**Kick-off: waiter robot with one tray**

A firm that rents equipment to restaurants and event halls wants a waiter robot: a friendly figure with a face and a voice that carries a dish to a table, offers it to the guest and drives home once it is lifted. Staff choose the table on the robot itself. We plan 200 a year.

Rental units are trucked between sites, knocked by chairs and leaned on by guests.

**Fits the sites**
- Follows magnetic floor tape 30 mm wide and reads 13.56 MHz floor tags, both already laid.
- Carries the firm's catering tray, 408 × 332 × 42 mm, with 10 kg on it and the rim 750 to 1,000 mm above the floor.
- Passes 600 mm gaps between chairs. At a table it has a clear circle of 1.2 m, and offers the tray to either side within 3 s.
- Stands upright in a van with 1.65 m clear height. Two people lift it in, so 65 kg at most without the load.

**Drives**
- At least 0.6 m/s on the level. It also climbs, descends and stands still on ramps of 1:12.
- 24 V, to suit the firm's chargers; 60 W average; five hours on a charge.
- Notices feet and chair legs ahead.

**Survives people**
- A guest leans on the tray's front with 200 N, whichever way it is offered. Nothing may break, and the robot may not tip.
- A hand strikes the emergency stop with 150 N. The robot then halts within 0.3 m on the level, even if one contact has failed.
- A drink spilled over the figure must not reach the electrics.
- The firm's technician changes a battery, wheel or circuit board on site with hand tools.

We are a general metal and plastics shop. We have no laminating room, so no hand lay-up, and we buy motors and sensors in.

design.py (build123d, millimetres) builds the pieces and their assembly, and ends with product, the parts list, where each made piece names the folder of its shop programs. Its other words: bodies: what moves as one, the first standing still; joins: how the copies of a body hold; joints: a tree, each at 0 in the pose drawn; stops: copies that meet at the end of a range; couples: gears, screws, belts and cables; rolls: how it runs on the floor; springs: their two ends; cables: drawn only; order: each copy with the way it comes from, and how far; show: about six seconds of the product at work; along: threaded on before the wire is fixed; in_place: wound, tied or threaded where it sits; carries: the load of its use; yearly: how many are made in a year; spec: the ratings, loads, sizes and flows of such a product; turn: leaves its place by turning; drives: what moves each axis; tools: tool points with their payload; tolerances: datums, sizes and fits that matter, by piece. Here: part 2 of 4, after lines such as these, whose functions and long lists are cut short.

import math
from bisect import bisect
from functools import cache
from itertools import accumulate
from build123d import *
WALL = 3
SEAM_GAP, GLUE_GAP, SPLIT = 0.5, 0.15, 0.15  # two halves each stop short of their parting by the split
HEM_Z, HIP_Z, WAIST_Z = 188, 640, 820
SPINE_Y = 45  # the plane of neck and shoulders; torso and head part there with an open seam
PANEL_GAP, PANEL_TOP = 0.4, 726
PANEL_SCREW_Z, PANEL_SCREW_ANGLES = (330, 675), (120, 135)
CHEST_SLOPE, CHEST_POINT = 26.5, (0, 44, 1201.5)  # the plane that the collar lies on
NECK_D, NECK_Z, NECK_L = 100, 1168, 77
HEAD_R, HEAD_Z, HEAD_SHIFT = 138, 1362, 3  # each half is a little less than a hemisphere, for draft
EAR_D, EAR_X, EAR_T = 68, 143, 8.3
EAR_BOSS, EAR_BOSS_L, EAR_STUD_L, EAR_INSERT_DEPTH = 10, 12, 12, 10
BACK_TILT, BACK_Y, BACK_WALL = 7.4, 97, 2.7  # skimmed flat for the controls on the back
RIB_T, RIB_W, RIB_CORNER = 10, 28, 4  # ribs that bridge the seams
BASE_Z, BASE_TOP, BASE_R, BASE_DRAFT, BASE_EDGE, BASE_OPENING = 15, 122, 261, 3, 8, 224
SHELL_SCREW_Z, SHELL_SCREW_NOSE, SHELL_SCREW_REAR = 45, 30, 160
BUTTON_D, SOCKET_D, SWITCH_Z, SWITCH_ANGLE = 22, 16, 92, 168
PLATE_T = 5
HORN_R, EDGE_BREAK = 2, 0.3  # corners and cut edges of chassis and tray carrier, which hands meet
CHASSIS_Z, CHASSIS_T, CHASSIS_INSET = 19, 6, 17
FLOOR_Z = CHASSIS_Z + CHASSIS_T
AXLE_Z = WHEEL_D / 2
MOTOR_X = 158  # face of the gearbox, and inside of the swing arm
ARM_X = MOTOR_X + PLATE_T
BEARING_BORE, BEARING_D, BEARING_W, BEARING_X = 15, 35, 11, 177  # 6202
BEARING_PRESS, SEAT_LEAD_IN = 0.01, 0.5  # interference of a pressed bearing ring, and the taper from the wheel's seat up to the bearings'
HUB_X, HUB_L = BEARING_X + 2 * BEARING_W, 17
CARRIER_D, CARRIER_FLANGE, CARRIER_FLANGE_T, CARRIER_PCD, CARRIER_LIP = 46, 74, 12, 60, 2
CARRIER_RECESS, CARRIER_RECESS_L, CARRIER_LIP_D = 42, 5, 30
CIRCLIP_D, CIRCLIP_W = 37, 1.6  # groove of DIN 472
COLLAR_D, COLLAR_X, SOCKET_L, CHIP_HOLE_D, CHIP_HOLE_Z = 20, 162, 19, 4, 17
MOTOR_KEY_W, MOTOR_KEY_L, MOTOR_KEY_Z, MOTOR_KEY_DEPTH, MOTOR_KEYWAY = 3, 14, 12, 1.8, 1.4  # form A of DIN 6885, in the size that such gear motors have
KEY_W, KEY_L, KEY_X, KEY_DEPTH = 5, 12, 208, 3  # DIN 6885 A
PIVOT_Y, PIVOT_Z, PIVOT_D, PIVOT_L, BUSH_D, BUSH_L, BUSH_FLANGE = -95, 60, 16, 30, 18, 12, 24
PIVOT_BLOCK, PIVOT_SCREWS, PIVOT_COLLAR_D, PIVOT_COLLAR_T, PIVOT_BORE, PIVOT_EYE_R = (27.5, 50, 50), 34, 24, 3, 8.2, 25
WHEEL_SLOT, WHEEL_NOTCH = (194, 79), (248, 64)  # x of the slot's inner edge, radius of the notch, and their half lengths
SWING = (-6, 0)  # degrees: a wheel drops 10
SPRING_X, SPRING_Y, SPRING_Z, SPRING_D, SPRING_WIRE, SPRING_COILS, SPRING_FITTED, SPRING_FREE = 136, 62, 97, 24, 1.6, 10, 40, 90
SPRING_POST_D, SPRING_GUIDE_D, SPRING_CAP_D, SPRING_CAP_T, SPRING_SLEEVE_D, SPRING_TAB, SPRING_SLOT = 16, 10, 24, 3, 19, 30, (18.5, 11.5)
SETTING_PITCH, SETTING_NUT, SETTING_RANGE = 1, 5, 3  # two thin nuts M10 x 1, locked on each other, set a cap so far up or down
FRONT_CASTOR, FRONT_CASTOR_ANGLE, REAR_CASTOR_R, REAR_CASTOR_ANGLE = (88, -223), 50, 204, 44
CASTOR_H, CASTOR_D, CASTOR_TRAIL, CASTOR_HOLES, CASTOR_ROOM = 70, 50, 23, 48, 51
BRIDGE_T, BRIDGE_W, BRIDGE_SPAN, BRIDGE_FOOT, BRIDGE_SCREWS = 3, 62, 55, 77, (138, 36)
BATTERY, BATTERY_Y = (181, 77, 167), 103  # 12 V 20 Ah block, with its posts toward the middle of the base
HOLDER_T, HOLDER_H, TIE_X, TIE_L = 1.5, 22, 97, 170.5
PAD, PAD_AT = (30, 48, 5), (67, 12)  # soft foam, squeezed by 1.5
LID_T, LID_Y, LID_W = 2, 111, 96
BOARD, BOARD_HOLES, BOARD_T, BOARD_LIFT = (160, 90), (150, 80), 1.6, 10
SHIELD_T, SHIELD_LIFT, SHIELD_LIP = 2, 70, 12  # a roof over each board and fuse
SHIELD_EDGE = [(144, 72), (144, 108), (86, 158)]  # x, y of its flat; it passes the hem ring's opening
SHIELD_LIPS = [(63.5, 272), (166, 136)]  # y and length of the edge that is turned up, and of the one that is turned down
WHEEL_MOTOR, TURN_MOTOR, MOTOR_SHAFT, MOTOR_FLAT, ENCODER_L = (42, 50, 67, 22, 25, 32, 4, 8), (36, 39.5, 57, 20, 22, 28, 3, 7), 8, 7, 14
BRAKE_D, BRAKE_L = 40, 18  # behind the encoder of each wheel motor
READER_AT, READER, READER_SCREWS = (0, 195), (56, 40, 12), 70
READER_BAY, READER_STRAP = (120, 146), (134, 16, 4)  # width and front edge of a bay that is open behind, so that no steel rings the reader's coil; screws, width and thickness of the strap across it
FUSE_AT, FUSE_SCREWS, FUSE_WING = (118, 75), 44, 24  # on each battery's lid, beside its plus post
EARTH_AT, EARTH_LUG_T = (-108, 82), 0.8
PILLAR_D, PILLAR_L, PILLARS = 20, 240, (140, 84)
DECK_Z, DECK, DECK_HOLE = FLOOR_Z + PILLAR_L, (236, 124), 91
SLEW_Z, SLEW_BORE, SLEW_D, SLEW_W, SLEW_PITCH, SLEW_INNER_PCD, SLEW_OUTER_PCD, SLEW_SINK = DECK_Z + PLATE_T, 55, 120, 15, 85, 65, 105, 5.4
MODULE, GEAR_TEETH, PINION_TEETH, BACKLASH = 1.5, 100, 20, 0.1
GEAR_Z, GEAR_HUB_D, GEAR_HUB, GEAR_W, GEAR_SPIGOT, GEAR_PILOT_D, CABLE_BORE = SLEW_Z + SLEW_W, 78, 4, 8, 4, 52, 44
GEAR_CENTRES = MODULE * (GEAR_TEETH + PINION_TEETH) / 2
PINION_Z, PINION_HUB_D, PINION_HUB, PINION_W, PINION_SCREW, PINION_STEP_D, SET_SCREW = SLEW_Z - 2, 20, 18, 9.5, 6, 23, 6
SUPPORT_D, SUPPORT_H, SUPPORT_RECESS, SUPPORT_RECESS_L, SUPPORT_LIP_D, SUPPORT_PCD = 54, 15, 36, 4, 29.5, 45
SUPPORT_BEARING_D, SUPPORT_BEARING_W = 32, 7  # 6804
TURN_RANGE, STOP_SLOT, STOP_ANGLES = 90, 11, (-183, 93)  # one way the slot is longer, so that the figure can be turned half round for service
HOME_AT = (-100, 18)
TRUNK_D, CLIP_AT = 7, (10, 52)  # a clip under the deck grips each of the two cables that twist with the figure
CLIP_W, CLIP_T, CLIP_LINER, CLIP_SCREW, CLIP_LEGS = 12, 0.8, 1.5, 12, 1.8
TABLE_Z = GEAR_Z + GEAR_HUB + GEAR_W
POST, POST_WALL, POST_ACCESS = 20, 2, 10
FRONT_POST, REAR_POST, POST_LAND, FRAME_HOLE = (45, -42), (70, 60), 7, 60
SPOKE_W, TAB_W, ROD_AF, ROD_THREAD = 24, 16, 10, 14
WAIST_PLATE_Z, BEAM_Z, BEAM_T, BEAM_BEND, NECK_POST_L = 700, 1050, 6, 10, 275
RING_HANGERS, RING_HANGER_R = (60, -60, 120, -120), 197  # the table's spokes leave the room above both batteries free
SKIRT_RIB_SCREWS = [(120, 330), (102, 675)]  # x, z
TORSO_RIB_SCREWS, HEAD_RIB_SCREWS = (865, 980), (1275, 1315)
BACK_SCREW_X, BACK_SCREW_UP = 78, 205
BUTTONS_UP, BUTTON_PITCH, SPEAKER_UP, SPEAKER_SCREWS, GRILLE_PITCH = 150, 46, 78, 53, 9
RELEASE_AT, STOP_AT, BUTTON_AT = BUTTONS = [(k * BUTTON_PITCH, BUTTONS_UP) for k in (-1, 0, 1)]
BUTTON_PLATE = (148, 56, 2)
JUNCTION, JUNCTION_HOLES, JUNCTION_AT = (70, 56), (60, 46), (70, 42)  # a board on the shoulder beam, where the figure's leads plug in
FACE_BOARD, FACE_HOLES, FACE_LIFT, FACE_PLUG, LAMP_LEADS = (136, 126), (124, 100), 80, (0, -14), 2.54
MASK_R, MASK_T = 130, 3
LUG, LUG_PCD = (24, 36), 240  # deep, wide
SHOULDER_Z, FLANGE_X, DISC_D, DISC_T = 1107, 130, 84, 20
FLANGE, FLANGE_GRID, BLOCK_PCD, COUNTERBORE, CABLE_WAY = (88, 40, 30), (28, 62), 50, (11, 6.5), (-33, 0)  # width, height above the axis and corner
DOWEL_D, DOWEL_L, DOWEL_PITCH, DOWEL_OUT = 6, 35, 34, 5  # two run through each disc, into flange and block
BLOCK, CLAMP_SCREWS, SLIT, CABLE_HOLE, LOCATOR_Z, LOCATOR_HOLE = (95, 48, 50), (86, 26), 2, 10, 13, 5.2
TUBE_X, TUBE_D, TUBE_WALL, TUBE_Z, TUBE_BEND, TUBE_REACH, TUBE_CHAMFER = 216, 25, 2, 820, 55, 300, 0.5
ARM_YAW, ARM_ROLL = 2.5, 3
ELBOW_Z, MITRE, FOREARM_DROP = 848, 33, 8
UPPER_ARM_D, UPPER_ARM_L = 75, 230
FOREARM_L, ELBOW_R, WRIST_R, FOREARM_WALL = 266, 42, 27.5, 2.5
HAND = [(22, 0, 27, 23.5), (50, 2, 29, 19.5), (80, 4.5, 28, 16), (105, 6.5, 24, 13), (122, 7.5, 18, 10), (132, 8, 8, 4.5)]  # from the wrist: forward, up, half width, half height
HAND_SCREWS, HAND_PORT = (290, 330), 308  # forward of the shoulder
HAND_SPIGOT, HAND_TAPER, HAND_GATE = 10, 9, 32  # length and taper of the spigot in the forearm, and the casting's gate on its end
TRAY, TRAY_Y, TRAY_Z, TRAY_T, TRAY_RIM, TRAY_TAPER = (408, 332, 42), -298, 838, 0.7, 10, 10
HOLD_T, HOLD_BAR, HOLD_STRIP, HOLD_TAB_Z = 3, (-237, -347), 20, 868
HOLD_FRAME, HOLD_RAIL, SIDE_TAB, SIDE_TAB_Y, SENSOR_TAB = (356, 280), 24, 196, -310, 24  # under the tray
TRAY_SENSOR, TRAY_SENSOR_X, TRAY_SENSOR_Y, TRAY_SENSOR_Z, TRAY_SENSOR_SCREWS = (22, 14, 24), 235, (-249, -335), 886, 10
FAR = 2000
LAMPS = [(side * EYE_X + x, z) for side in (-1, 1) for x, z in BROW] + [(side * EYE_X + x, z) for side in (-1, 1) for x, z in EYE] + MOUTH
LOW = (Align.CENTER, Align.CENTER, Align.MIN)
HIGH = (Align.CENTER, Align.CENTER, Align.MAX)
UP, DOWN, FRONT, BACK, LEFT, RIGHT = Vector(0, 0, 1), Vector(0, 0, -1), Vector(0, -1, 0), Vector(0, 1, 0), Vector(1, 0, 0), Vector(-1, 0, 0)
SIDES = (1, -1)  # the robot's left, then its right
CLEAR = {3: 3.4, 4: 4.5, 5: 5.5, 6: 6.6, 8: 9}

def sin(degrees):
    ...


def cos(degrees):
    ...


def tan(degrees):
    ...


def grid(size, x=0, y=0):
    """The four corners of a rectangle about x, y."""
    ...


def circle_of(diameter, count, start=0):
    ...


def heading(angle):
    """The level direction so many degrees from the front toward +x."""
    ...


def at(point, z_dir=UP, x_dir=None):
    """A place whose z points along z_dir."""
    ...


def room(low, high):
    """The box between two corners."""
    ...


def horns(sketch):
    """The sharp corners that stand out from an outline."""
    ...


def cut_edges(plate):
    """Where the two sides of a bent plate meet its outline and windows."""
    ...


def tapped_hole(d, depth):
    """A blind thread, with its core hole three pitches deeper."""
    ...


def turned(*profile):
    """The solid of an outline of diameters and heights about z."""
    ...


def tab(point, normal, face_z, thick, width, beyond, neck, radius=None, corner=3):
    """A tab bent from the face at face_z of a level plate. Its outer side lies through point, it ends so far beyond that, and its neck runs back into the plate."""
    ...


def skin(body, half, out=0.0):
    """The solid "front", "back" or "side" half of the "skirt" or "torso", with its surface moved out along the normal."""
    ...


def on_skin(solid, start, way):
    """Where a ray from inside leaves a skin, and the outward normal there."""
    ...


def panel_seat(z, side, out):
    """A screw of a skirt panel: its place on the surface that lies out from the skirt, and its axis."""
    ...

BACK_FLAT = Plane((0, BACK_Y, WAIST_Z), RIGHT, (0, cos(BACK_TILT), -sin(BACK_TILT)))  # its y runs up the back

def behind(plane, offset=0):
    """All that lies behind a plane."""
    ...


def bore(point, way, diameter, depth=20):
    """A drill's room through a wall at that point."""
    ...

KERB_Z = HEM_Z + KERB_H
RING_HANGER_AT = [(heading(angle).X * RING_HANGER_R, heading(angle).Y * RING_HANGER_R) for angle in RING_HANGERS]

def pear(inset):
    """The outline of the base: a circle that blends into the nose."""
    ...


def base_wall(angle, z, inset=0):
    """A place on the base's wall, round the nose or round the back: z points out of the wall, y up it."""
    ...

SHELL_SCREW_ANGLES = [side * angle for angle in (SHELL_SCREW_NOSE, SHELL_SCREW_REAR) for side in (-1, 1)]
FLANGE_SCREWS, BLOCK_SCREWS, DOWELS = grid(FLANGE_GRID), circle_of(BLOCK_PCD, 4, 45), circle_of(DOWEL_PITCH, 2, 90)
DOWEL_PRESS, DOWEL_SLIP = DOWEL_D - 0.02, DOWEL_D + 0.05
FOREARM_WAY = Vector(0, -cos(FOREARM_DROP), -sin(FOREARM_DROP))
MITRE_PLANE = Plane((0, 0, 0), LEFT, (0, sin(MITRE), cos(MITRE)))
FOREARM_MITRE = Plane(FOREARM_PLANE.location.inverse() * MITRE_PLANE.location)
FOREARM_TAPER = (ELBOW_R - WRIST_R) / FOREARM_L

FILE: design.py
def make_upper_arm():
    with BuildPart() as arm:
        with Locations((0, 0, UPPER_ARM_L)):
            Cylinder(UPPER_ARM_D / 2, 2 * UPPER_ARM_L, align=HIGH)
        Hole(UPPER_ARM_D / 2 - WALL)
        add(behind(MITRE_PLANE, WALL), mode=Mode.SUBTRACT)
    return arm.part


def forearm_cone(inset=0, past=0):
    """It runs along z from behind the elbow to the wrist."""
    return Solid.make_cone(ELBOW_R + 80 * FOREARM_TAPER - inset, WRIST_R - past * FOREARM_TAPER - inset, FOREARM_L + 80 + past, Plane((0, 0, -80)))


def make_forearm():
    with BuildPart() as forearm:
        add(forearm_cone() & behind(FOREARM_MITRE))
        add(forearm_cone(FOREARM_WALL), mode=Mode.SUBTRACT)
    return forearm.part


def make_elbow_plate():
    """It closes the forearm's mitre, and the upper arm stands on it."""
    mouth = (FOREARM_MITRE.location.inverse() * (forearm_cone() & behind(FOREARM_MITRE))).faces().filter_by(Axis.Z)[0]
    with BuildPart() as plate:
        with BuildSketch():
            add(mouth)
            with Locations((0, -4)):
                SlotOverall(52, 40, rotation=90, mode=Mode.SUBTRACT)
        extrude(amount=WALL, dir=UP)
    return plate.part


WRIST = Vector(0, 0, ELBOW_Z) + FOREARM_WAY * FOREARM_L
HOLD_Z = TRAY_Z - HOLD_T
HAND_ROOT, HAND_THREADS, HAND_PORT_D, HAND_PORT_L = WRIST_R - FOREARM_WALL - 0.15, (38.5, 12), CABLE_HOLE, HOLD_Z - TUBE_Z
HAND_BORE, HAND_BORE_END = TUBE_D + 0.2, Vector(0, -TUBE_REACH - 10, TUBE_Z) - WRIST


def hand_blank():
    """The hand as cast, about the wrist: palm up, with a pad for the tray carrier and a spigot in the forearm, whose end is square to the bore and takes the gate."""
    root = Plane((0, 0, 0), LEFT, FOREARM_WAY)
    with BuildPart() as hand:
        with BuildSketch(root):
            Ellipse(WRIST_R - 1, WRIST_R - 1.5)
        for forward, up, width, height in HAND:
            with BuildSketch(Plane((0, -forward, up), LEFT, FRONT)):
                Ellipse(width, height)
        loft()
        with Locations(root):
            Cone(HAND_ROOT - 2 * HAND_SPIGOT * tan(HAND_TAPER), HAND_ROOT, 2 * HAND_SPIGOT, align=HIGH)
        split(bisect_by=Plane.XZ.offset(-HAND_SPIGOT))
        with BuildSketch(Plane.XY.offset(HOLD_Z - WRIST.Z)):
            with Locations((0, -sum(HAND_SCREWS) / 2 - WRIST.Y)):
                SlotCenterToCenter(HAND_SCREWS[1] - HAND_SCREWS[0], 16, rotation=90)
        extrude(amount=-16)
    return hand.part


def make_hand():
    with BuildPart() as hand:
        add(hand_blank())
        with Locations(at(HAND_BORE_END, BACK)):
            add(turned((0, -0.3 * HAND_BORE), (HAND_BORE, 0), (HAND_BORE, 80), (0, 80)), mode=Mode.SUBTRACT)
        for forward, depth in zip(HAND_SCREWS, HAND_THREADS):
            with Locations((0, -forward - WRIST.Y, HOLD_Z - WRIST.Z)):
                tapped_hole(5, depth)
        with Locations((0, -HAND_PORT - WRIST.Y, HOLD_Z - WRIST.Z)):
            add(turned((0, 0), (HAND_PORT_D, 0), (HAND_PORT_D, -HAND_PORT_L), (0, -HAND_PORT_L - 0.3 * HAND_PORT_D)), mode=Mode.SUBTRACT)
    return hand.part


def arm_place(side):
    """The upright plane of an arm's tube."""
    return Pos(side * TUBE_X, SPINE_Y) * Rot(0, 0, -side * ARM_YAW)


def elbow_place(side):
    """The covers lean in toward the shoulder, about the forearm's axis."""
    return arm_place(side) * Pos(0, 0, ELBOW_Z) * Location((0, 0, 0), FOREARM_WAY, side * ARM_ROLL)


def make_scarf():
    """Knotted at the right of the neck: a band, two tails and a point."""
    def tail(rows):
        path = [Vector(row[:3]) for row in rows]
        with BuildPart() as cloth:
            for k, (_, _, _, width, thick) in enumerate(rows):
                way = (path[min(k + 1, len(path) - 1)] - path[max(k - 1, 0)]).normalized()
                with BuildSketch(Plane(path[k], way.cross(Vector(0, -1, 0.7)), way)):
                    Ellipse(width / 2, thick / 2)
            loft()
        return cloth.part

    with BuildPart() as scarf:
        for y, z, tilt, width, depth in ((34, 1176, 17, 86, 82), (40, 1197, 12, 76, 72), (SPINE_Y, 1214, 8, 58, 57)):
            with BuildSketch(Pos(0, y, z) * Rot(tilt, 0, 0)):
                Ellipse(width, depth)
        loft()
        add(behind(Plane(CHEST_POINT, LEFT, (0, -sin(CHEST_SLOPE), cos(CHEST_SLOPE))), WALL + 0.2) & room((-FAR, -FAR, 0), (FAR, FAR, 1205)), mode=Mode.SUBTRACT)
        with Locations((-56, -14, 1196)):
            Sphere(17)
        add(tail([(-55, -20, 1192, 16, 10), (-60, -62, 1162, 42, 9), (-56, -108, 1138, 48, 7), (-50, -140, 1106, 38, 6), (-48, -145, 1070, 26, 5), (-48, -142, 1046, 8, 3)]))
        add(tail([(-60, -12, 1197, 16, 10), (-105, -16, 1184, 40, 8), (-150, -20, 1150, 54, 7), (-180, -20, 1105, 38, 6), (-202, -18, 1056, 8, 3)]))
        add(tail([(10, -24, 1182, 30, 8), (55, -16, 1185, 50, 7), (95, -16, 1180, 34, 6), (126, -16, 1172, 6, 3)]))
        with Locations((0, SPINE_Y, NECK_Z)):
            Cylinder(0.975 * NECK_D / 2, NECK_L, align=LOW, mode=Mode.SUBTRACT)  # it is drawn tight
    return scarf.part


def make_tray():
    """A deep-drawn catering tray."""
    length, width, depth = TRAY
    foot = TRAY_RIM + depth * tan(TRAY_TAPER)
    with BuildPart() as tray:
        for inset, mode in ((0, Mode.ADD), (TRAY_T, Mode.SUBTRACT)):
            with BuildPart(mode=mode) as pan:
                with BuildSketch(Plane.XY.offset(inset)):
                    RectangleRounded(length - 2 * (foot + inset), width - 2 * (foot + inset), 24 - inset)
                extrude(amount=depth - inset, taper=-TRAY_TAPER)
                fillet(pan.edges().group_by(Axis.Z)[0], 10 - inset)
            if not inset:
                with BuildSketch(Plane.XY.offset(depth)):
                    RectangleRounded(length, width, 40)
                extrude(amount=-1.6)  # the rolled rim
    return tray.part


def make_plate():
    with BuildPart() as plate:
        with BuildSketch(Plane.XZ):
            Polygon((0, 0), (62, 0), (100, 14), (99, 17), (61, 4), (0, 4), align=None)
        revolve(axis=Axis.Z)
    return plate.part


# ---------------------------------------------------------------- chassis and wheel drives

# The castors' bridges, each with its y toward the chassis' edge
BRIDGES = [Pos(side * FRONT_CASTOR[0], FRONT_CASTOR[1]) * Rot(0, 0, 180 + side * FRONT_CASTOR_ANGLE) for side in SIDES]
BRIDGES += [Rot(0, 0, -side * REAR_CASTOR_ANGLE) * Pos(0, REAR_CASTOR_R) for side in SIDES]
BRIDGE_FEET = [tuple((place * Pos(point)).position)[:2] for place in BRIDGES for point in grid(BRIDGE_SCREWS)]
PIVOT_X = MOTOR_X - PIVOT_COLLAR_T - PIVOT_L / 2
PIVOT_FEET = [(side * PIVOT_X, PIVOT_Y + way * PIVOT_SCREWS / 2) for side in SIDES for way in SIDES]
SPRING_POSTS = [(side * SPRING_X, SPRING_Y) for side in SIDES]
TIES = [(side * TIE_X, end * BATTERY_Y) for end in SIDES for side in SIDES]
READER_HOLES, STRAP_HOLES = circle_of(READER_SCREWS, 2), circle_of(READER_STRAP[0], 2)
STRAP_THREADS = [(READER_AT[0] + x, READER_AT[1]) for x, _ in STRAP_HOLES]
SHELL_TABS = [base_wall(angle, SHELL_SCREW_Z, WALL + 0.25) for angle in SHELL_SCREW_ANGLES]


def chassis_blank():
    """As cut, bent and drilled."""
    with BuildPart() as chassis:
        with BuildSketch(Plane.XY.offset(CHASSIS_Z)) as outline:
            add(pear(CHASSIS_INSET))
            with PolarLocations(WHEEL_SLOT[0], 2):
                RectangleRounded(BASE_R, 2 * WHEEL_SLOT[1], 6, align=(Align.MIN, Align.CENTER), mode=Mode.SUBTRACT)
            with Locations(*BRIDGES):
                Circle(CASTOR_ROOM, mode=Mode.SUBTRACT)
                Rectangle(1.8 * CASTOR_ROOM, 1.5 * CASTOR_ROOM, align=(Align.CENTER, Align.MIN), mode=Mode.SUBTRACT)
            with Locations((READER_AT[0], READER_BAY[1])):
                RectangleRounded(READER_BAY[0], BASE_R, 12, align=(Align.CENTER, Align.MIN), mode=Mode.SUBTRACT)
            fillet(horns(outline.sketch_local), HORN_R)
            for points, d in ((BRIDGE_FEET, 5), (STRAP_THREADS + [EARTH_AT], 4), (PIVOT_FEET + SPRING_POSTS, CLEAR[6]), (TIES, CLEAR[5]), (grid(PILLARS), CLEAR[8])):
                with Locations(*points):
                    Circle(d / 2, mode=Mode.SUBTRACT)
        extrude(amount=CHASSIS_T)
        for place in SHELL_TABS:
            add(tab(place.position, place.z_axis.direction, FLOOR_Z, CHASSIS_T, TAB_W, 10, 10))
            add(bore(place.position, place.z_axis.direction, 5, 3 * CHASSIS_T), mode=Mode.SUBTRACT)
    return chassis.part


def make_chassis():
    with BuildPart() as chassis:
        add(chassis_blank())
        mouths = chassis.edges().group_by(Axis.Z)[0].filter_by(lambda edge: edge.is_closed and abs(2 * edge.radius - 5) < 0.01)  # the bridges' threads are open below
        chamfer(cut_edges(chassis.part) + list(mouths), EDGE_BREAK)
    return chassis.part


def make_reader_strap():
    """It bridges the chassis' bay, and the tag reader hangs under it."""
    with BuildPart() as strap:
        with BuildSketch():
            SlotCenterToCenter(*READER_STRAP[:2])
            with Locations(*READER_HOLES, *STRAP_HOLES):
                Circle(CLEAR[4] / 2, mode=Mode.SUBTRACT)
        extrude(amount=READER_STRAP[2])
    return strap.part


def folded(line, thick, width):
    """A strip along y, folded square along a line of x, z on its underside; its inside radius is one thickness."""
    ways = [(Vector(b) - Vector(a)).normalized() for a, b in zip(line, line[1:])]
    lefts = [Vector(-way.Y, way.X) * thick for way in ways]
    upper = [Vector(point) + shift for point, shift in zip(line, [lefts[0], *(a + b for a, b in zip(lefts, lefts[1:])), lefts[-1]])]
    turns = [a.cross(b).Z > 0 for a, b in zip(ways, ways[1:])]
    with BuildPart() as strip:
        with BuildSketch(Plane.XZ):
            with BuildLine():
                FilletPolyline(*line, radius=[thick * (2 if left else 1) for left in turns])
                FilletPolyline(*upper, radius=[thick * (1 if left else 2) for left in turns])
                Line(line[0], upper[0])
                Line(line[-1], upper[-1])
            make_face()
        extrude(amount=width / 2, both=True)
    return strip.part


def make_castor_bridge():
    half = [(-BRIDGE_FOOT, FLOOR_Z), (-BRIDGE_SPAN, FLOOR_Z), (-BRIDGE_SPAN, CASTOR_H)]
    with BuildPart() as bridge:
        add(folded(half + [(-x, z) for x, z in reversed(half)], BRIDGE_T, BRIDGE_W + 4))
        fillet(bridge.edges().filter_by(Axis.Z).filter_by(lambda edge: abs(edge.center().X) > BRIDGE_FOOT - 1), 5)
        for points, d in ((grid(BRIDGE_SCREWS), CLEAR[5]), (grid((CASTOR_HOLES,) * 2), CLEAR[6])):
            with Locations(*points):
                Hole(d / 2, FAR)
    return bridge.part


ARM_PIVOT = (PIVOT_Y, PIVOT_Z - AXLE_Z)
MOTOR_SCREWS, CARRIER_SCREWS = circle_of(WHEEL_MOTOR[5], 4, 45), circle_of(CARRIER_PCD, 4, 45)


@cache
def make_left_swing_arm():
    """About the axle, with y up and z outward: the motor on one side, the bearing carrier on the other, and a tab under the spring."""
    seat, width = Vector(SPRING_Y, SPRING_Z - AXLE_Z, SPRING_X - MOTOR_X), SPRING_TAB
    with BuildPart() as arm:
        with BuildSketch():
            Circle(CARRIER_FLANGE / 2 + 1)
            with Locations(ARM_PIVOT):
                Circle(PIVOT_EYE_R)
            make_hull()
            with Locations((0, seat.Y - 3 * PLATE_T)):
                Rectangle(SPRING_Y + width / 2, 26, align=(Align.MIN, Align.MAX))
            for points, d in (([(0, 0)], WHEEL_MOTOR[4] + 0.05), (MOTOR_SCREWS, CLEAR[4]), (CARRIER_SCREWS, CLEAR[5]), ([ARM_PIVOT], PIVOT_BORE)):
                with Locations(*points):
                    Circle(d / 2, mode=Mode.SUBTRACT)
        extrude(amount=PLATE_T)
        add(tab(seat, BACK, 0, PLATE_T, width, width / 2, 10))
        with BuildSketch(at(seat, BACK)):
            SlotOverall(*SPRING_SLOT)
        extrude(amount=-PLATE_T, mode=Mode.SUBTRACT)
    return arm.part


def make_right_swing_arm():
    return mirror(make_left_swing_arm(), Plane.YZ)


CARRIER_L, CARRIER_FIT = HUB_X + CARRIER_LIP - ARM_X, BEARING_D - BEARING_PRESS
CIRCLIP_Z = BEARING_X - ARM_X - CIRCLIP_W


def make_bearing_carrier():
    """Two 6202 lie between its lip and a circlip; z = 0 seats on the swing arm. It centres itself on the motor's shaft before its screws are tightened."""
    with BuildPart() as carrier:
        add(turned((CARRIER_RECESS, 0), (CARRIER_FLANGE - 1, 0), (CARRIER_FLANGE, 0.5), (CARRIER_FLANGE, CARRIER_FLANGE_T), (CARRIER_D, CARRIER_FLANGE_T), (CARRIER_D, CARRIER_L),
                   (CARRIER_LIP_D, CARRIER_L), (CARRIER_LIP_D, CARRIER_L - CARRIER_LIP), (CARRIER_FIT, CARRIER_L - CARRIER_LIP), (CARRIER_FIT, CARRIER_RECESS_L + 0.8),
                   (BEARING_D + 1.6, CARRIER_RECESS_L), (CARRIER_RECESS, CARRIER_RECESS_L)))
        with Locations((0, 0, CIRCLIP_Z)):
            Cylinder(CIRCLIP_D / 2, CIRCLIP_W, align=LOW, mode=Mode.SUBTRACT)
        with Locations(*CARRIER_SCREWS):
            Cylinder(2.5, CARRIER_FLANGE_T, align=LOW, mode=Mode.SUBTRACT)
    return carrier.part


AXLE_COLLAR, AXLE_L, AXLE_THREAD = BEARING_X - COLLAR_X, HUB_X + HUB_L - 0.5 - COLLAR_X, 12
AXLE_FIT, AXLE_HUB = BEARING_BORE + BEARING_PRESS, HUB_X - COLLAR_X


def make_axle():
    """The motor's keyed shaft slides in its collar, and a second key drives the wheel. The bearings are pressed on, and the wheel slides on."""
    with BuildPart() as axle:
        add(turned((0, SOCKET_L + 1), (MOTOR_SHAFT - 0.2, SOCKET_L + 1), (MOTOR_SHAFT - 0.2, SOCKET_L), (MOTOR_SHAFT + 0.03, SOCKET_L), (MOTOR_SHAFT + 0.03, 0.4), (MOTOR_SHAFT + 0.83, 0), (COLLAR_D - 1, 0), (COLLAR_D, 0.5), (COLLAR_D, AXLE_COLLAR),
                   (AXLE_FIT, AXLE_COLLAR), (AXLE_FIT, AXLE_HUB - SEAT_LEAD_IN), (BEARING_BORE, AXLE_HUB), (BEARING_BORE, AXLE_L - 0.8), (BEARING_BORE - 1.6, AXLE_L), (0, AXLE_L)))
        with Locations((0, 0, AXLE_L)):
            tapped_hole(5, AXLE_THREAD)
        Box(MOTOR_SHAFT / 2 + MOTOR_KEYWAY, MOTOR_KEY_W, CHIP_HOLE_Z, align=(Align.MIN, Align.CENTER, Align.MIN), mode=Mode.SUBTRACT)
        with Locations(at((0, 0, CHIP_HOLE_Z), LEFT)):  # the keyway runs out into it
            Cylinder(CHIP_HOLE_D / 2, COLLAR_D, align=LOW, mode=Mode.SUBTRACT)
        with BuildSketch(at((0, BEARING_BORE / 2 - KEY_DEPTH, KEY_X - COLLAR_X), BACK, UP)):
            SlotOverall(KEY_L + 0.2, KEY_W)
        extrude(amount=KEY_W, mode=Mode.SUBTRACT)
    return axle.part


PIVOT_FIT, PIVOT_SLEEVE_L = PIVOT_D - 0.02, PIVOT_COLLAR_T + PIVOT_L


def make_pivot_sleeve():
    """It runs in the bushes, and a screw draws its collar, z = 0, against the swing arm."""
    return turned((PIVOT_BORE, 0), (PIVOT_COLLAR_D, 0), (PIVOT_COLLAR_D, PIVOT_COLLAR_T), (PIVOT_FIT, PIVOT_COLLAR_T), (PIVOT_FIT, PIVOT_SLEEVE_L - 0.3),
                  (PIVOT_FIT - 0.6, PIVOT_SLEEVE_L), (PIVOT_BORE, PIVOT_SLEEVE_L))


def make_pivot_block():
    width, length, height = PIVOT_BLOCK
    with BuildPart() as block:
        Box(width, length, height, align=LOW)
        with Locations(*[at((side * width / 2, 0, PIVOT_Z - FLOOR_Z), LEFT * side) for side in SIDES]):
            CounterSinkHole(BUSH_D / 2, BUSH_D / 2 + 0.5, counter_sink_angle=90)
        with Locations(*[at((0, side * PIVOT_SCREWS / 2, 0), DOWN) for side in SIDES]):
            tapped_hole(6, 14)
    return block.part


def stop_height(face, beyond, angle):
    """Where a face of the swing arm's tab lies at that angle, so far beyond the spring's axis."""
    return round(PIVOT_Z + (face - PIVOT_Z + (SPRING_Y - PIVOT_Y + beyond) * sin(angle)) / cos(angle), 1)


SPRING_STOP = stop_height(SPRING_Z - PLATE_T, math.sqrt(SPRING_POST_D ** 2 - SPRING_SLOT[1] ** 2) / 2, SWING[0]) - FLOOR_Z
SETTING_Z, SETTING_THREAD = SPRING_Z + SPRING_FITTED + SPRING_CAP_T, 2 * (SETTING_NUT + SETTING_RANGE)
SPRING_POST_L, SPRING_POST_THREAD = SETTING_Z - SETTING_RANGE + SETTING_THREAD - FLOOR_Z, 15


def make_spring_post():
    """It guides the cap, its shoulder stops the wheel's drop, and its top is threaded for the setting nuts."""
    with BuildPart() as post:
        add(turned((0, 0), (SPRING_POST_D, 0), (SPRING_POST_D, SPRING_STOP), (SPRING_GUIDE_D, SPRING_STOP), (SPRING_GUIDE_D, SPRING_POST_L - 0.8), (SPRING_GUIDE_D - 1.6, SPRING_POST_L), (0, SPRING_POST_L)))
        with Locations(at((0, 0, 0), DOWN)):
            tapped_hole(6, SPRING_POST_THREAD)
    return post.part


SPRING_CAP_BORE = SPRING_GUIDE_D + 0.2


def make_spring_cap():
    """The spring holds it up against the setting nuts, and its sleeve stops the wheel's rise; z = 0 lies on the spring."""
    return turned((SPRING_CAP_BORE, -SPRING_FITTED), (SPRING_SLEEVE_D, -SPRING_FITTED), (SPRING_SLEEVE_D, 0), (SPRING_CAP_D, 0), (SPRING_CAP_D, SPRING_CAP_T), (SPRING_CAP_BORE, SPRING_CAP_T))


def make_spring():
    return turned((SPRING_D - 2 * SPRING_WIRE, 0), (SPRING_D, 0), (SPRING_D, SPRING_FITTED), (SPRING_D - 2 * SPRING_WIRE, SPRING_FITTED))


def make_battery_holder():
    with BuildPart() as holder:
        with BuildSketch():
            RectangleRounded(BATTERY[0] - 8, BATTERY[1] - 8, 5)
            SlotCenterToCenter(2 * TIE_X, 16)
            with Locations(*[(side * TIE_X, 0) for side in SIDES]):
                Circle(CLEAR[5] / 2, mode=Mode.SUBTRACT)
        extrude(amount=HOLDER_T)
        for side in SIDES:  # the walls stand clear of the battery's foot
            add(tab((0, side * (BATTERY[1] / 2 + 2 * HOLDER_T - 0.5), HOLDER_H), BACK * side, HOLDER_T, HOLDER_T, BATTERY[0] - 20, 0, 8))
    return holder.part


def hexagon_rod(length):
    """Tapped M5 at both ends."""
    with BuildPart() as rod:
        with BuildSketch():
            RegularPolygon(ROD_AF / 2, 6, major_radius=False)
        extrude(amount=length)
        with Locations(at((0, 0, 0), DOWN), at((0, 0, length))):
            tapped_hole(5, ROD_THREAD)
    return rod.part


HANGER_L = TABLE_Z - KERB_Z
HEAD_ROD_L = HEAD_R - HEAD_SHIFT - WALL - RIB_T / 2 - 0.15


def make_battery_tie():
    return hexagon_rod(TIE_L)


def make_ring_hanger():
    return hexagon_rod(HANGER_L)


def make_head_rod():
    return hexagon_rod(HEAD_ROD_L)


FUSE_HOLES = [(FUSE_AT[0] + side * FUSE_SCREWS / 2, FUSE_AT[1]) for side in SIDES]


def make_battery_lid():
    """It holds a battery down, and carries a board and that battery's fuse."""
    with BuildPart() as lid:
        with BuildSketch():
            RectangleRounded(BOARD[0] + 6, LID_W, 6)
            with Locations((FUSE_AT[0] + FUSE_SCREWS / 2 + 8, FUSE_AT[1] - LID_Y)):
                RectangleRounded(2 * FUSE_SCREWS, FUSE_WING, 6, align=(Align.MAX, Align.CENTER))
            with Locations(*[(x, y - LID_Y) for x, y in FUSE_HOLES]):
                Circle(CLEAR[4] / 2, mode=Mode.SUBTRACT)
            with Locations((0, BATTERY_Y - LID_Y)):
                SlotCenterToCenter(2 * TIE_X, 22)
                with GridLocations(2 * TIE_X, 0, 2, 1):
                    Circle(CLEAR[5] / 2, mode=Mode.SUBTRACT)
            with Locations(*grid(BOARD_HOLES)):
                Circle(4.2 / 2, mode=Mode.SUBTRACT)  # for clinch standoffs M3
        extrude(amount=LID_T)
    return lid.part


def make_drip_shield():
    """What drips inside the figure runs off its outer edges, clear of board, fuse and battery."""
    (inner, long), (outer, short) = SHIELD_LIPS
    with BuildPart() as shield:
        with BuildSketch() as outline:
            Polygon(*SHIELD_EDGE, *[(-x, y) for x, y in reversed(SHIELD_EDGE)], align=None)
            fillet(outline.vertices(), 6)
            with Locations(*TIES[:2]):
                Circle(CLEAR[5] / 2, mode=Mode.SUBTRACT)
        extrude(amount=SHIELD_T)
        add(tab((0, inner, SHIELD_LIP), FRONT, SHIELD_T, SHIELD_T, long, 0, 10))
        add(tab((0, outer, SHIELD_T - SHIELD_LIP), BACK, 0, SHIELD_T, short, 0, 10))
    return shield.part


def make_battery_pad():
    with BuildPart() as pad:
        with BuildSketch():
            RectangleRounded(*PAD[:2], 3)
        extrude(amount=PAD[2])
    return pad.part


def bare_board(size, holes, leads=()):
    with BuildPart() as board:
        with BuildSketch():
            RectangleRounded(*size, 3)
            with Locations(*grid(holes)):
                Circle(1.6, mode=Mode.SUBTRACT)
            if leads:
                with Locations(*leads):
                    Circle(0.45, mode=Mode.SUBTRACT)
        extrude(amount=BOARD_T)
    return board.part


def make_drive_board():
    return bare_board(BOARD, BOARD_HOLES)


def make_controller_board():
    return bare_board(BOARD, BOARD_HOLES)


def make_junction_board():
    return bare_board(JUNCTION, JUNCTION_HOLES)


def make_face_board():
    return bare_board(FACE_BOARD, FACE_HOLES, [(x + side * LAMP_LEADS / 2, y) for x, y in LAMPS for side in SIDES])


# ---------------------------------------------------------------- turntable

SLEW_SCREWS, TABLE_SCREWS = circle_of(SLEW_OUTER_PCD, 8, 90), circle_of(SLEW_INNER_PCD, 8)  # the first of the outer ring carries the stop
TURN_MOTOR_SCREWS = [(GEAR_CENTRES + x, y) for x, y in circle_of(TURN_MOTOR[5], 4, 45)]
SUPPORT_SCREWS = [(GEAR_CENTRES + x, y) for x, y in circle_of(SUPPORT_PCD, 4, 45)]
CLIP_SCREWS = [(CLIP_AT[0] + CLIP_SCREW, end * CLIP_AT[1]) for end in SIDES]


def make_pillar():
    with BuildPart() as pillar:
        Cylinder(PILLAR_D / 2, PILLAR_L, align=LOW)
        with Locations(at((0, 0, 0), DOWN), at((0, 0, PILLAR_L))):
            tapped_hole(8, 18)
    return pillar.part


def make_deck():
    with BuildPart() as deck:
        with BuildSketch():
            RectangleRounded(*DECK, 14)
            for points, d in (([(0, 0)], DECK_HOLE), (SLEW_SCREWS + CLIP_SCREWS, 5), (grid(PILLARS), CLEAR[8]), ([(GEAR_CENTRES, 0)], TURN_MOTOR[4] + 0.05), (TURN_MOTOR_SCREWS, CLEAR[3]),
                              (SUPPORT_SCREWS, 4), ([HOME_AT], 8)):
                with Locations(*points):
                    Circle(d / 2, mode=Mode.SUBTRACT)
        extrude(amount=PLATE_T)
    return deck.part


def gear_outline(count):
    """Involute teeth of 20 degrees, the first on x."""
    pitch = MODULE * count / 2
    base, root, tip = pitch * cos(20), pitch - 1.25 * MODULE, pitch + MODULE

    def flank(radius, turn, side):
        roll = math.acos(min(base / radius, 1))
        angle = turn + side * (90 / count + math.degrees(tan(20) - math.radians(20) - math.tan(roll) + roll - BACKLASH / (2 * pitch)))
        return radius * cos(angle), radius * sin(angle)

    low = max(base, root)
    with BuildSketch() as outline:
        with BuildLine():
            for k in range(count):
                turn = 360 * k / count
                for side in SIDES:
                    ThreePointArc(*[flank(radius, turn, side) for radius in (low, pitch, tip)])
                    if low > root:
                        Line(flank(root, turn, side), flank(low, turn, side))
                RadiusArc(flank(tip, turn, 1), flank(tip, turn, -1), tip)
                RadiusArc(flank(root, turn + 360 / count, -1), flank(root, turn, 1), root)
        make_face()
    return outline.sketch


GEAR_TOP, GEAR_FIT = GEAR_HUB + GEAR_W, SLEW_BORE - 0.03

def make_turn_gear():
    """z = 0 seats on the bearing's inner ring; the stop runs in its slot."""
    with BuildPart() as gear:
        add(turned((CABLE_BORE, -GEAR_SPIGOT), (GEAR_FIT - 1, -GEAR_SPIGOT), (GEAR_FIT, 0.5 - GEAR_SPIGOT), (GEAR_FIT, 0), (GEAR_HUB_D, 0), (GEAR_HUB_D, GEAR_TOP), (GEAR_PILOT_D, GEAR_TOP),
                   (GEAR_PILOT_D, GEAR_TOP + GEAR_SPIGOT - 0.5), (GEAR_PILOT_D - 1, GEAR_TOP + GEAR_SPIGOT), (CABLE_BORE, GEAR_TOP + GEAR_SPIGOT)))
        with BuildSketch(Plane.XY.offset(GEAR_HUB)):
            add(gear_outline(GEAR_TEETH))
            Circle(CABLE_BORE / 2, mode=Mode.SUBTRACT)
            SlotArc(Edge.make_circle(SLEW_OUTER_PCD / 2, start_angle=90 + STOP_ANGLES[0], end_angle=90 + STOP_ANGLES[1]), STOP_SLOT, mode=Mode.SUBTRACT)
        extrude(amount=GEAR_W)
        with Locations(*TABLE_SCREWS):
            Hole(CLEAR[5] / 2, FAR)
    return gear.part


PINION_BORE, PINION_SEAT, PINION_FIT = MOTOR_SHAFT + 0.03, SLEW_Z + SUPPORT_H - PINION_Z, PINION_HUB_D + BEARING_PRESS
SUPPORT_FIT, SUPPORT_SEAT = SUPPORT_BEARING_D + 0.02, SUPPORT_H - SUPPORT_BEARING_W


def make_pinion_support():
    """The pinion's bearing stands on its lip, and takes the teeth's side load off the gearbox. It centres itself before its screws are tightened."""
    with BuildPart() as support:
        add(turned((SUPPORT_RECESS, 0), (SUPPORT_D, 0), (SUPPORT_D, SUPPORT_H), (SUPPORT_FIT + 1, SUPPORT_H), (SUPPORT_FIT, SUPPORT_H - 0.5), (SUPPORT_FIT, SUPPORT_SEAT),
                   (SUPPORT_LIP_D, SUPPORT_SEAT), (SUPPORT_LIP_D, SUPPORT_RECESS_L), (SUPPORT_RECESS, SUPPORT_RECESS_L)))
        with PolarLocations(SUPPORT_PCD / 2, 4, 45):
            Hole(CLEAR[4] / 2, FAR)
        with Locations(at((0, 0, PINION_Z + PINION_SCREW - SLEW_Z), LEFT)):  # the key's way to the pinion's set screw
            Cylinder(CLEAR[4] / 2, SUPPORT_D, align=LOW, mode=Mode.SUBTRACT)
    return support.part


def make_pinion():
    with BuildPart() as pinion:
        add(turned((0, 0), (PINION_HUB_D - 1, 0), (PINION_FIT, 0.5), (PINION_FIT, PINION_SEAT), (PINION_STEP_D, PINION_SEAT), (PINION_STEP_D, PINION_HUB), (0, PINION_HUB)))
        extrude(Plane.XY.offset(PINION_HUB) * gear_outline(PINION_TEETH), PINION_W)
        with Locations(at((0, 0, 0), DOWN)):
            CounterSinkHole(PINION_BORE / 2, PINION_BORE / 2 + 0.4, counter_sink_angle=90)
        with Locations(at((0, 0, PINION_SCREW), LEFT)):
            Cylinder(SET_SCREW / 2, PINION_HUB_D, align=LOW, mode=Mode.SUBTRACT)
    return pinion.part


# ---------------------------------------------------------------- frame and ribs of the figure

POSTS = [(side * x, y) for x, y in (FRONT_POST, REAR_POST) for side in SIDES]
POST_Z = TABLE_Z + PLATE_T
POST_L = BEAM_Z - POST_Z
NECK_POST_Z = BEAM_Z + BEAM_T
RIB_FACE = RIB_T / 2


def frame_outline(hole):
    """What the three plates of the frame share: a land round the posts, and the way for the cables."""
    land = POST / 2 + POST_LAND
    half = [(FRONT_POST[0] + land, FRONT_POST[1] - land), (REAR_POST[0] + land, 20), (REAR_POST[0] + land, REAR_POST[1] + land)]
    with BuildSketch() as outline:
        Polygon(*half, *[(-x, y) for x, y in reversed(half)], align=None)
        fillet(outline.vertices(), 5)
        Circle(hole / 2, mode=Mode.SUBTRACT)
    return outline.sketch


def skirt_seats(level):
    """The screws of the ribs and of the panels at the table (0) and at the waist (1): place and axis."""
    x, z = SKIRT_RIB_SCREWS[level]
    out = (PANEL_GAP - 0.35, -WALL - 0.65)[level]
    return [(Vector(side * x, RIB_FACE, z), FRONT) for side in SIDES], [panel_seat(PANEL_SCREW_Z[level], side, out) for side in SIDES]


def frame_plate(level, z, hole, width):
    """A plate with arms for the ribs and spokes for the panels."""
    ribs, panels = skirt_seats(level)
    face = z + PLATE_T if level == 0 else z
    with BuildPart() as plate:
        with BuildSketch(Plane.XY.offset(z)):
            with Locations((0, RIB_FACE + 3 * PLATE_T + 12)):
                Rectangle(2 * ribs[0][0].X + width, 24)
            add(frame_outline(hole))
            Circle(hole / 2, mode=Mode.SUBTRACT)
        extrude(amount=PLATE_T)
        for seats, neck, d in ((ribs, 2 * PLATE_T, CLEAR[5]), (panels, Vector(panels[0][0].X, panels[0][0].Y).length - 90, 5)):
            for point, normal in seats:
                add(tab(point, normal, face, PLATE_T, width, 9, neck))
                add(bore(point, normal, d, 12), mode=Mode.SUBTRACT)
    return plate.part


def make_table():
    with BuildPart() as table:
        add(frame_plate(0, TABLE_Z, GEAR_PILOT_D + 0.3, SPOKE_W))
        with BuildSketch(Plane.XY.offset(TABLE_Z)):
            for angle, point in zip(RING_HANGERS[:2], RING_HANGER_AT):
                SlotCenterPoint(heading(angle) * (RING_HANGER_R + FRAME_HOLE) / 2, point, SPOKE_W)
        extrude(amount=PLATE_T)
        with Locations(*TABLE_SCREWS, *RING_HANGER_AT):
            Hole(CLEAR[5] / 2, FAR)
    return table.part


def make_waist_plate():
    with BuildPart() as plate:
        add(frame_plate(1, WAIST_PLATE_Z, FRAME_HOLE, TAB_W))
        with Locations(*POSTS):
            Box(POST + 0.3, POST + 0.3, FAR, mode=Mode.SUBTRACT)
    return plate.part


BACK_SCREWS = [BACK_FLAT.location * Pos(side * BACK_SCREW_X, BACK_SCREW_UP) for side in SIDES]
FLANGE_HOLES = [(CABLE_WAY, CABLE_HOLE)] + [(point, 6) for point in FLANGE_SCREWS] + [(point, DOWEL_SLIP) for point in DOWELS]


def shoulder_axis(side, x):
    return at((side * x, SPINE_Y, SHOULDER_Z), LEFT * side)


def make_shoulder_beam():
    width, height, corner = FLANGE
    with BuildPart() as beam:
        extrude(Plane.XY.offset(BEAM_Z) * frame_outline(FRAME_HOLE), BEAM_T)
        for side in SIDES:
            add(tab(shoulder_axis(side, FLANGE_X).position, LEFT * side, NECK_POST_Z, BEAM_T, width, height, FLANGE_X - REAR_POST[0] - 16, BEAM_BEND, corner))
            add([bore((shoulder_axis(side, FLANGE_X) * Pos(*point)).position, LEFT, d, 3 * BEAM_T) for point, d in FLANGE_HOLES], mode=Mode.SUBTRACT)
        for place in BACK_SCREWS:
            add(tab((place * Pos(0, 0, -BACK_WALL)).position, BACK_FLAT.z_dir, BEAM_Z, BEAM_T, TAB_W, 9, 40, BEAM_BEND))
            add(bore(place.position, BACK_FLAT.z_dir, 5), mode=Mode.SUBTRACT)
        add([bore((x, y, NECK_POST_Z), UP, 3) for x, y in grid(JUNCTION_HOLES, *JUNCTION_AT)], mode=Mode.SUBTRACT)
    return beam.part


def square_tube(length, holes):
    """A screw's head passes the rear wall, and bears on the front one."""
    with BuildPart() as tube:
        with BuildSketch():
            RectangleRounded(POST, POST, 1.5 * POST_WALL)
            RectangleRounded(POST - 2 * POST_WALL, POST - 2 * POST_WALL, POST_WALL / 2, mode=Mode.SUBTRACT)
        extrude(amount=length)
        for z in holes:
            add([bore((0, side * POST / 2, z), BACK, d, 3 * POST_WALL) for side, d in ((-1, CLEAR[5]), (1, POST_ACCESS))], mode=Mode.SUBTRACT)
    return tube.part


def make_post():
    """The rear ones take the torso's screws; in the front ones the holes vent the weld."""
    return square_tube(POST_L, [z - POST_Z for z in TORSO_RIB_SCREWS])


def make_neck_post():
    return square_tube(NECK_POST_L, [z - NECK_POST_Z for z in HEAD_RIB_SCREWS])


def rib(body, y, low, high, screws):
    """A rib that is bonded inside a seam, with an arm to each screw; y runs up."""
    heights = [low + (high - low) * k / 24 for k in range(25)]
    halves = lambda z: [("front", -RIB_FACE)] + [("back", RIB_FACE)] * (z > HIP_Z)
    edge = [(min(on_skin(skin(body, half, -WALL), (0, y + off, z), LEFT)[0].X for half, off in halves(z)) - GLUE_GAP, z) for z in heights]
    with BuildPart() as part:
        with BuildSketch() as outline:
            with BuildLine():
                outer, inner = Spline(edge), Spline([(x - RIB_W, z) for x, z in edge])
                Line(outer @ 0, inner @ 0)
                Line(outer @ 1, inner @ 1)
            make_face()
            for x, z in screws:
                reach = min(edge, key=lambda point: abs(point[1] - z))[0] - RIB_W + 10
                SlotCenterPoint(((x + reach) / 2, z), (x, z), POST)
            fillet([corner for corner in outline.vertices() if inner.distance_to(corner) < 0.01 and low + 1 < corner.Y < high - 1], RIB_CORNER)
            with Locations(*screws):
                Circle(3, mode=Mode.SUBTRACT)  # for inserts M5
        extrude(amount=RIB_FACE, both=True)
    return part.part


def make_skirt_rib():
    return rib("skirt", 0, HEM_Z + 12, WAIST_Z - 20, SKIRT_RIB_SCREWS)


def make_torso_rib():
    return rib("torso", SPINE_Y, WAIST_Z + 10, BEAM_Z - 10, [(REAR_POST[0], z) for z in TORSO_RIB_SCREWS])


LUG_SCREWS, LUG_R = circle_of(LUG_PCD, 4, 45), math.sqrt((HEAD_R - WALL) ** 2 - (HEAD_SHIFT + RIB_FACE + RIB_T) ** 2) - 0.05
HEAD_RIB_R, HEAD_RIB_FOOT, EAR_SEAT = HEAD_R - WALL - 0.6, NECK_Z + NECK_L + 2 - HEAD_Z, EAR_X - EAR_BOSS_L


def make_head_rib():
    """It stands on the neck post, and carries face, ears and both halves of the head."""
    with BuildPart() as part:
        with BuildSketch():
            Circle(HEAD_RIB_R)
            Rectangle(2 * EAR_SEAT, 2 * HEAD_R, mode=Mode.INTERSECT)
            with Locations((0, HEAD_RIB_FOOT)):
                Rectangle(2 * HEAD_R, HEAD_R, align=(Align.CENTER, Align.MAX), mode=Mode.SUBTRACT)
            for points, d in (([(0, 72)], 84), ([(side * 62, 0) for side in SIDES], 70), ([(0, z - HEAD_Z) for z in HEAD_RIB_SCREWS], 6), (grid(FACE_HOLES), 4), ([(0, 0)] + LUG_SCREWS, CLEAR[5])):
                with Locations(*points):
                    Circle(d / 2, mode=Mode.SUBTRACT)
        extrude(amount=RIB_FACE, both=True)
        with Locations(*[at((side * EAR_SEAT, 0, 0), LEFT * side) for side in SIDES]):
            add(turned((0, 0), (6, 0), (6, -EAR_INSERT_DEPTH), (0, -EAR_INSERT_DEPTH - 1.8)), mode=Mode.SUBTRACT)  # for the ears' inserts M5
    return part.part


def make_head_lug():
    """Four are bonded in the front of the head, which comes off for the face board."""
    with BuildPart() as lug:
        with BuildSketch():
            Circle(LUG_R)
            with Locations((LUG_R, 0)):
                RectangleRounded(2 * LUG[0], LUG[1], 6, mode=Mode.INTERSECT)
            with Locations((LUG_PCD / 2, 0)):
                Circle(3, mode=Mode.SUBTRACT)  # for an insert M5
        extrude(amount=RIB_T)
    return lug.part


def make_button_plate():
    """It spreads a blow on the stop button over a wider piece of the back."""
    with BuildPart() as plate:
        with BuildSketch():
            RectangleRounded(*BUTTON_PLATE[:2], 8)
            with GridLocations(BUTTON_PITCH, 0, len(BUTTONS), 1):
                Circle((BUTTON_D + 0.5) / 2, mode=Mode.SUBTRACT)
        extrude(amount=BUTTON_PLATE[2])
    return plate.part


def make_face_mask():
    """Black foam that hides the inside of the head."""
    with BuildPart() as mask:
        with BuildSketch():
            Circle(MASK_R)
            with Locations((0, HEAD_RIB_FOOT)):
                Rectangle(2 * HEAD_R, HEAD_R, align=(Align.CENTER, Align.MAX), mode=Mode.SUBTRACT)
            with Locations((0, 0), *grid(FACE_HOLES)):
                Circle(5, mode=Mode.SUBTRACT)
            with PolarLocations(LUG_R, 4, 45):
                RectangleRounded(2 * LUG[0] + 2, LUG[1] + 2, 7, mode=Mode.SUBTRACT)
        extrude(amount=MASK_T)
    return mask.part


def on_hand(side, forward):
    return (arm_place(side) * Pos(0, -forward, TRAY_Z)).position


TRAY_SENSORS = [at((TRAY_SENSOR_X, y, TRAY_SENSOR_Z), RIGHT) for y in TRAY_SENSOR_Y]


def tray_carrier_blank():
    """It joins the hands, and its frame lies under the whole edge of the tray's bottom. A tab on each of the tray's four sides keeps it there, and two more carry its sensors."""
    reach, radius, notch = TRAY_SENSOR_X - 2 * HOLD_T - 6, HOLD_T + 1, HOLD_STRIP + 2 * HOLD_T
    root = SIDE_TAB - HOLD_T - radius - 4
    with BuildPart() as carrier:
        with BuildSketch(Plane.XY.offset(HOLD_Z)) as outline:
            with Locations((3, sum(HOLD_BAR) / 2)):
                Rectangle(2 * reach - 6, HOLD_BAR[0] - HOLD_BAR[1])
            with Locations((0, TRAY_Y)):
                RectangleRounded(*HOLD_FRAME, 16)
            for bar, end in zip(HOLD_BAR, SIDES):
                rail = TRAY_Y + end * (HOLD_FRAME[1] / 2 - HOLD_RAIL)
                with Locations(*[(side * (HOLD_FRAME[0] - HOLD_RAIL) / 4, (bar + rail) / 2) for side in SIDES]):
                    RectangleRounded((HOLD_FRAME[0] - 3 * HOLD_RAIL) / 2, abs(rail - bar), 12, mode=Mode.SUBTRACT)
            with Locations((root, SIDE_TAB_Y)):
                Rectangle(reach, notch, align=(Align.MIN, Align.CENTER), mode=Mode.SUBTRACT)
            with Locations((-root, SIDE_TAB_Y + notch / 2)):  # it follows the right hand
                Rectangle(reach, reach, align=(Align.MAX, Align.MAX), mode=Mode.SUBTRACT)
            fillet([corner for corner in horns(outline.sketch_local) if corner.X < 0 or all(abs(corner.Y - y) > SENSOR_TAB for y in TRAY_SENSOR_Y)], HORN_R)
        extrude(amount=HOLD_T)
        for side in SIDES:
            add(tab((0, TRAY_Y + side * (TRAY[1] / 2 - TRAY_RIM + HOLD_T + 0.5), HOLD_TAB_Z), BACK * side, TRAY_Z, HOLD_T, HOLD_STRIP, 0, 20, radius))
            add(tab((side * SIDE_TAB, SIDE_TAB_Y, HOLD_TAB_Z), LEFT * side, TRAY_Z, HOLD_T, HOLD_STRIP, 0, 20, radius))
        for place in TRAY_SENSORS:
            add(tab(place.position + LEFT * HOLD_T, LEFT, TRAY_Z, HOLD_T, SENSOR_TAB, 7, 20, radius))
            add([bore((place * Pos(side * TRAY_SENSOR_SCREWS / 2, 0)).position, LEFT, CLEAR[3], 10) for side in SIDES], mode=Mode.SUBTRACT)
        add([bore(on_hand(side, forward), UP, CLEAR[5]) for side in SIDES for forward in HAND_SCREWS] + [bore(on_hand(1, HAND_PORT), UP, HAND_PORT_D)], mode=Mode.SUBTRACT)
    return carrier.part


def make_tray_carrier():
    with BuildPart() as carrier:
        add(tray_carrier_blank())
        chamfer(cut_edges(carrier.part), EDGE_BREAK)
    return carrier.part


# ---------------------------------------------------------------- standard parts and bought units


def socket(flats, top, depth):
    """Cuts a hexagon socket."""
    with BuildSketch(Plane.XY.offset(top)) as hexagon:
        RegularPolygon(flats / 2, 6, major_radius=False)
    extrude(hexagon.sketch, -depth, mode=Mode.SUBTRACT)


def sleeve(inside, outside, low, high):
    return turned((inside, low), (outside, low), (outside, high), (inside, high))


@cache
def cap_screw(d, length):
    """ISO 4762"""
    head, key = {3: (5.5, 2.5), 4: (7, 3), 5: (8.5, 4), 6: (10, 5), 8: (13, 6)}[d]
    with BuildPart() as screw:
        add(turned((0, -length), (0.76 * d, -length), (d, 0.12 * d - length), (d, 0), (head, 0), (head, 0.9 * d), (head - 0.16 * d, d), (0, d)))
        socket(key, d, 0.55 * d)
    return screw.part


@cache
def button_screw(d, length):
    """ISO 7380"""
    head, key = {3: (5.7, 2), 4: (7.6, 2.5), 5: (9.5, 3), 6: (10.5, 4), 8: (14, 5)}[d]
    with BuildPart() as screw:
        with BuildSketch(Plane.XZ):
            with BuildLine():
                stem = Polyline((0.21 * head, 0.55 * d), (0, 0.55 * d), (0, -length), (0.4 * d, -length), (d / 2, 0.1 * d - length), (d / 2, 0), (head / 2, 0), (head / 2, 0.08 * d))
                RadiusArc(stem @ 0, stem @ 1, 0.55 * head)
            make_face()
        revolve(axis=Axis.Z)
        socket(key, 0.55 * d, 0.35 * d)
    return screw.part


def hexagon_screw(d, flats, length):
    """ISO 4017"""
    with BuildPart() as screw:
        with BuildSketch():
            RegularPolygon(flats / 2, 6, major_radius=False)
        extrude(amount=0.7 * d)
        add(turned((0, -length), (0.76 * d, -length), (d, 0.12 * d - length), (d, 0), (0, 0)))
    return screw.part


def set_screw(d, length):
    """ISO 4026"""
    with BuildPart() as screw:
        add(turned((0, -length), (d - 1.2, -length), (d, 0.6 - length), (d, 0), (0, 0)))
        socket(d / 2, 0, 2.3)
    return screw.part


def make_dowel():
    """ISO 2338"""
    return turned((0, 0), (DOWEL_D - 1.2, 0), (DOWEL_D, 0.6), (DOWEL_D, DOWEL_L - 0.6), (DOWEL_D - 1.2, DOWEL_L), (0, DOWEL_L))


def tapping_screw(length):
    """ISO 7049, ST 2.9"""
    d, head, height = 2.9, 5.5, 2.4
    with BuildPart() as screw:
        add(turned((0, -length), (0.2 * d, -length), (d, 0.8 * d - length), (d, 0), (head, 0), (head, 0.58 * height), (0.65 * head, height), (0, height)))
        with Locations(Pos(0, 0, height), Pos(0, 0, height) * Rot(0, 0, 90)):
            Box(0.5 * head, 0.12 * head, height, mode=Mode.SUBTRACT)
    return screw.part


def nut(d, flats, height, collar=0, z=0):
    """With a collar, it has a nylon insert."""
    with BuildPart() as body:
        with BuildSketch(Plane.XY.offset(z)):
            RegularPolygon(flats / 2, 6, major_radius=False)
        extrude(amount=height)
        if collar:
            Cylinder(0.45 * flats, height + collar, align=LOW)
        Hole(d / 2, FAR)
    return body.part


def standoff(d, flats, length, stud):
    with BuildPart() as body:
        with BuildSketch():
            RegularPolygon(flats / 2, 6, major_radius=False, rotation=30)
        extrude(amount=length)
        Cylinder(d / 2, stud, align=HIGH)
        with Locations((0, 0, length)):
            Hole(d / 2, stud)
    return body.part


def make_lamp():
    with BuildPart() as lamp:
        Cylinder(1.9, 1, align=LOW)
        Cylinder(1.5, 3.66, align=LOW)
        with Locations((0, 0, 3.66)):
            Sphere(1.499)
        with GridLocations(LAMP_LEADS, 0, 2, 1):
            Box(0.46, 0.5, 4, align=HIGH)
    return lamp.part


def make_circlip():
    """DIN 472, 35 x 1.5"""
    with BuildPart() as clip:
        with BuildSketch():
            Circle(CIRCLIP_D / 2)
            with Locations((0, -0.7)):
                Circle(CIRCLIP_D / 2 - 2.7, mode=Mode.SUBTRACT)
            with Locations((-5.9, -14.6), (5.9, -14.6)):
                Circle(2.5)
                Circle(1.25, mode=Mode.SUBTRACT)
            Rectangle(6.8, CIRCLIP_D, align=(Align.CENTER, Align.MAX), mode=Mode.SUBTRACT)
        extrude(amount=1.5)
    return clip.part


def parallel_key(width, length):
    with BuildPart() as key:
        with BuildSketch():
            SlotOverall(length, width)
        extrude(amount=width)
    return key.part


def make_pivot_bush():
    return turned((PIVOT_D + 0.04, 1 - BUSH_L), (BUSH_D - 1, 1 - BUSH_L), (BUSH_D, 1.8 - BUSH_L), (BUSH_D, 0), (BUSH_FLANGE, 0), (BUSH_FLANGE, 1), (PIVOT_D + 0.04, 1))


def gearbox(size):
    """The front face of a planetary gear motor lies on z = 0."""
    d, length, _, _, boss, circle, thread, depth = size
    with BuildPart() as box:
        Cylinder(d / 2, length, align=HIGH)
        chamfer(box.edges(), 0.4)
        Cylinder(boss / 2, 2.5, align=LOW)
        with Locations(*circle_of(circle, 4, 45)):
            Cylinder(thread / 2, depth, align=HIGH, mode=Mode.SUBTRACT)
        Cylinder(MOTOR_SHAFT / 2 + 0.1, 2 * depth, mode=Mode.SUBTRACT)
    return box.part


def motor_end(size):
    return -size[1] - size[2] - ENCODER_L


# The mouths of the sockets: behind the turn motor, and on top of a wheel motor and of its brake
TURN_PLUG = at((0, -0.2 * TURN_MOTOR[0], motor_end(TURN_MOTOR) - 4.5), DOWN)
WHEEL_PLUG = at((0, 0.45 * WHEEL_MOTOR[0] + 4.5, motor_end(WHEEL_MOTOR) + ENCODER_L / 2), BACK, LEFT)
BRAKE_PLUG = at((0, BRAKE_D / 2 + 4.5, motor_end(WHEEL_MOTOR) - BRAKE_L / 2), BACK, LEFT)


def lead_socket(mouth, width):
    with Locations(mouth):
        Box(width, 5, 7, align=HIGH)
        Box(width - 2, 3.6, 3.5, align=HIGH, mode=Mode.SUBTRACT)


def motor(size, mouth):
    d, gear, can = size[:3]
    with BuildPart() as body:
        with Locations((0, 0, -gear)):
            Cylinder(d / 2 - 0.1, can, align=HIGH)
            fillet(body.edges().sort_by(Axis.Z)[0], 1.2)
            Cylinder(0.45 * d, can + ENCODER_L, align=HIGH)
        lead_socket(mouth, 15)
    return body.part


def make_wheel_brake():
    """Springs close it on the motor's shaft, and its coil opens it."""
    with BuildPart() as brake:
        with Locations((0, 0, motor_end(WHEEL_MOTOR))):
            Cylinder(BRAKE_D / 2, BRAKE_L, align=HIGH)
        chamfer(brake.edges().filter_by(GeomType.CIRCLE), 0.5)
        lead_socket(BRAKE_PLUG, 8)
    return brake.part


MOTOR_KEY_SEAT = at((MOTOR_SHAFT / 2 - MOTOR_KEY_DEPTH, 0, MOTOR_KEY_Z), LEFT, UP)
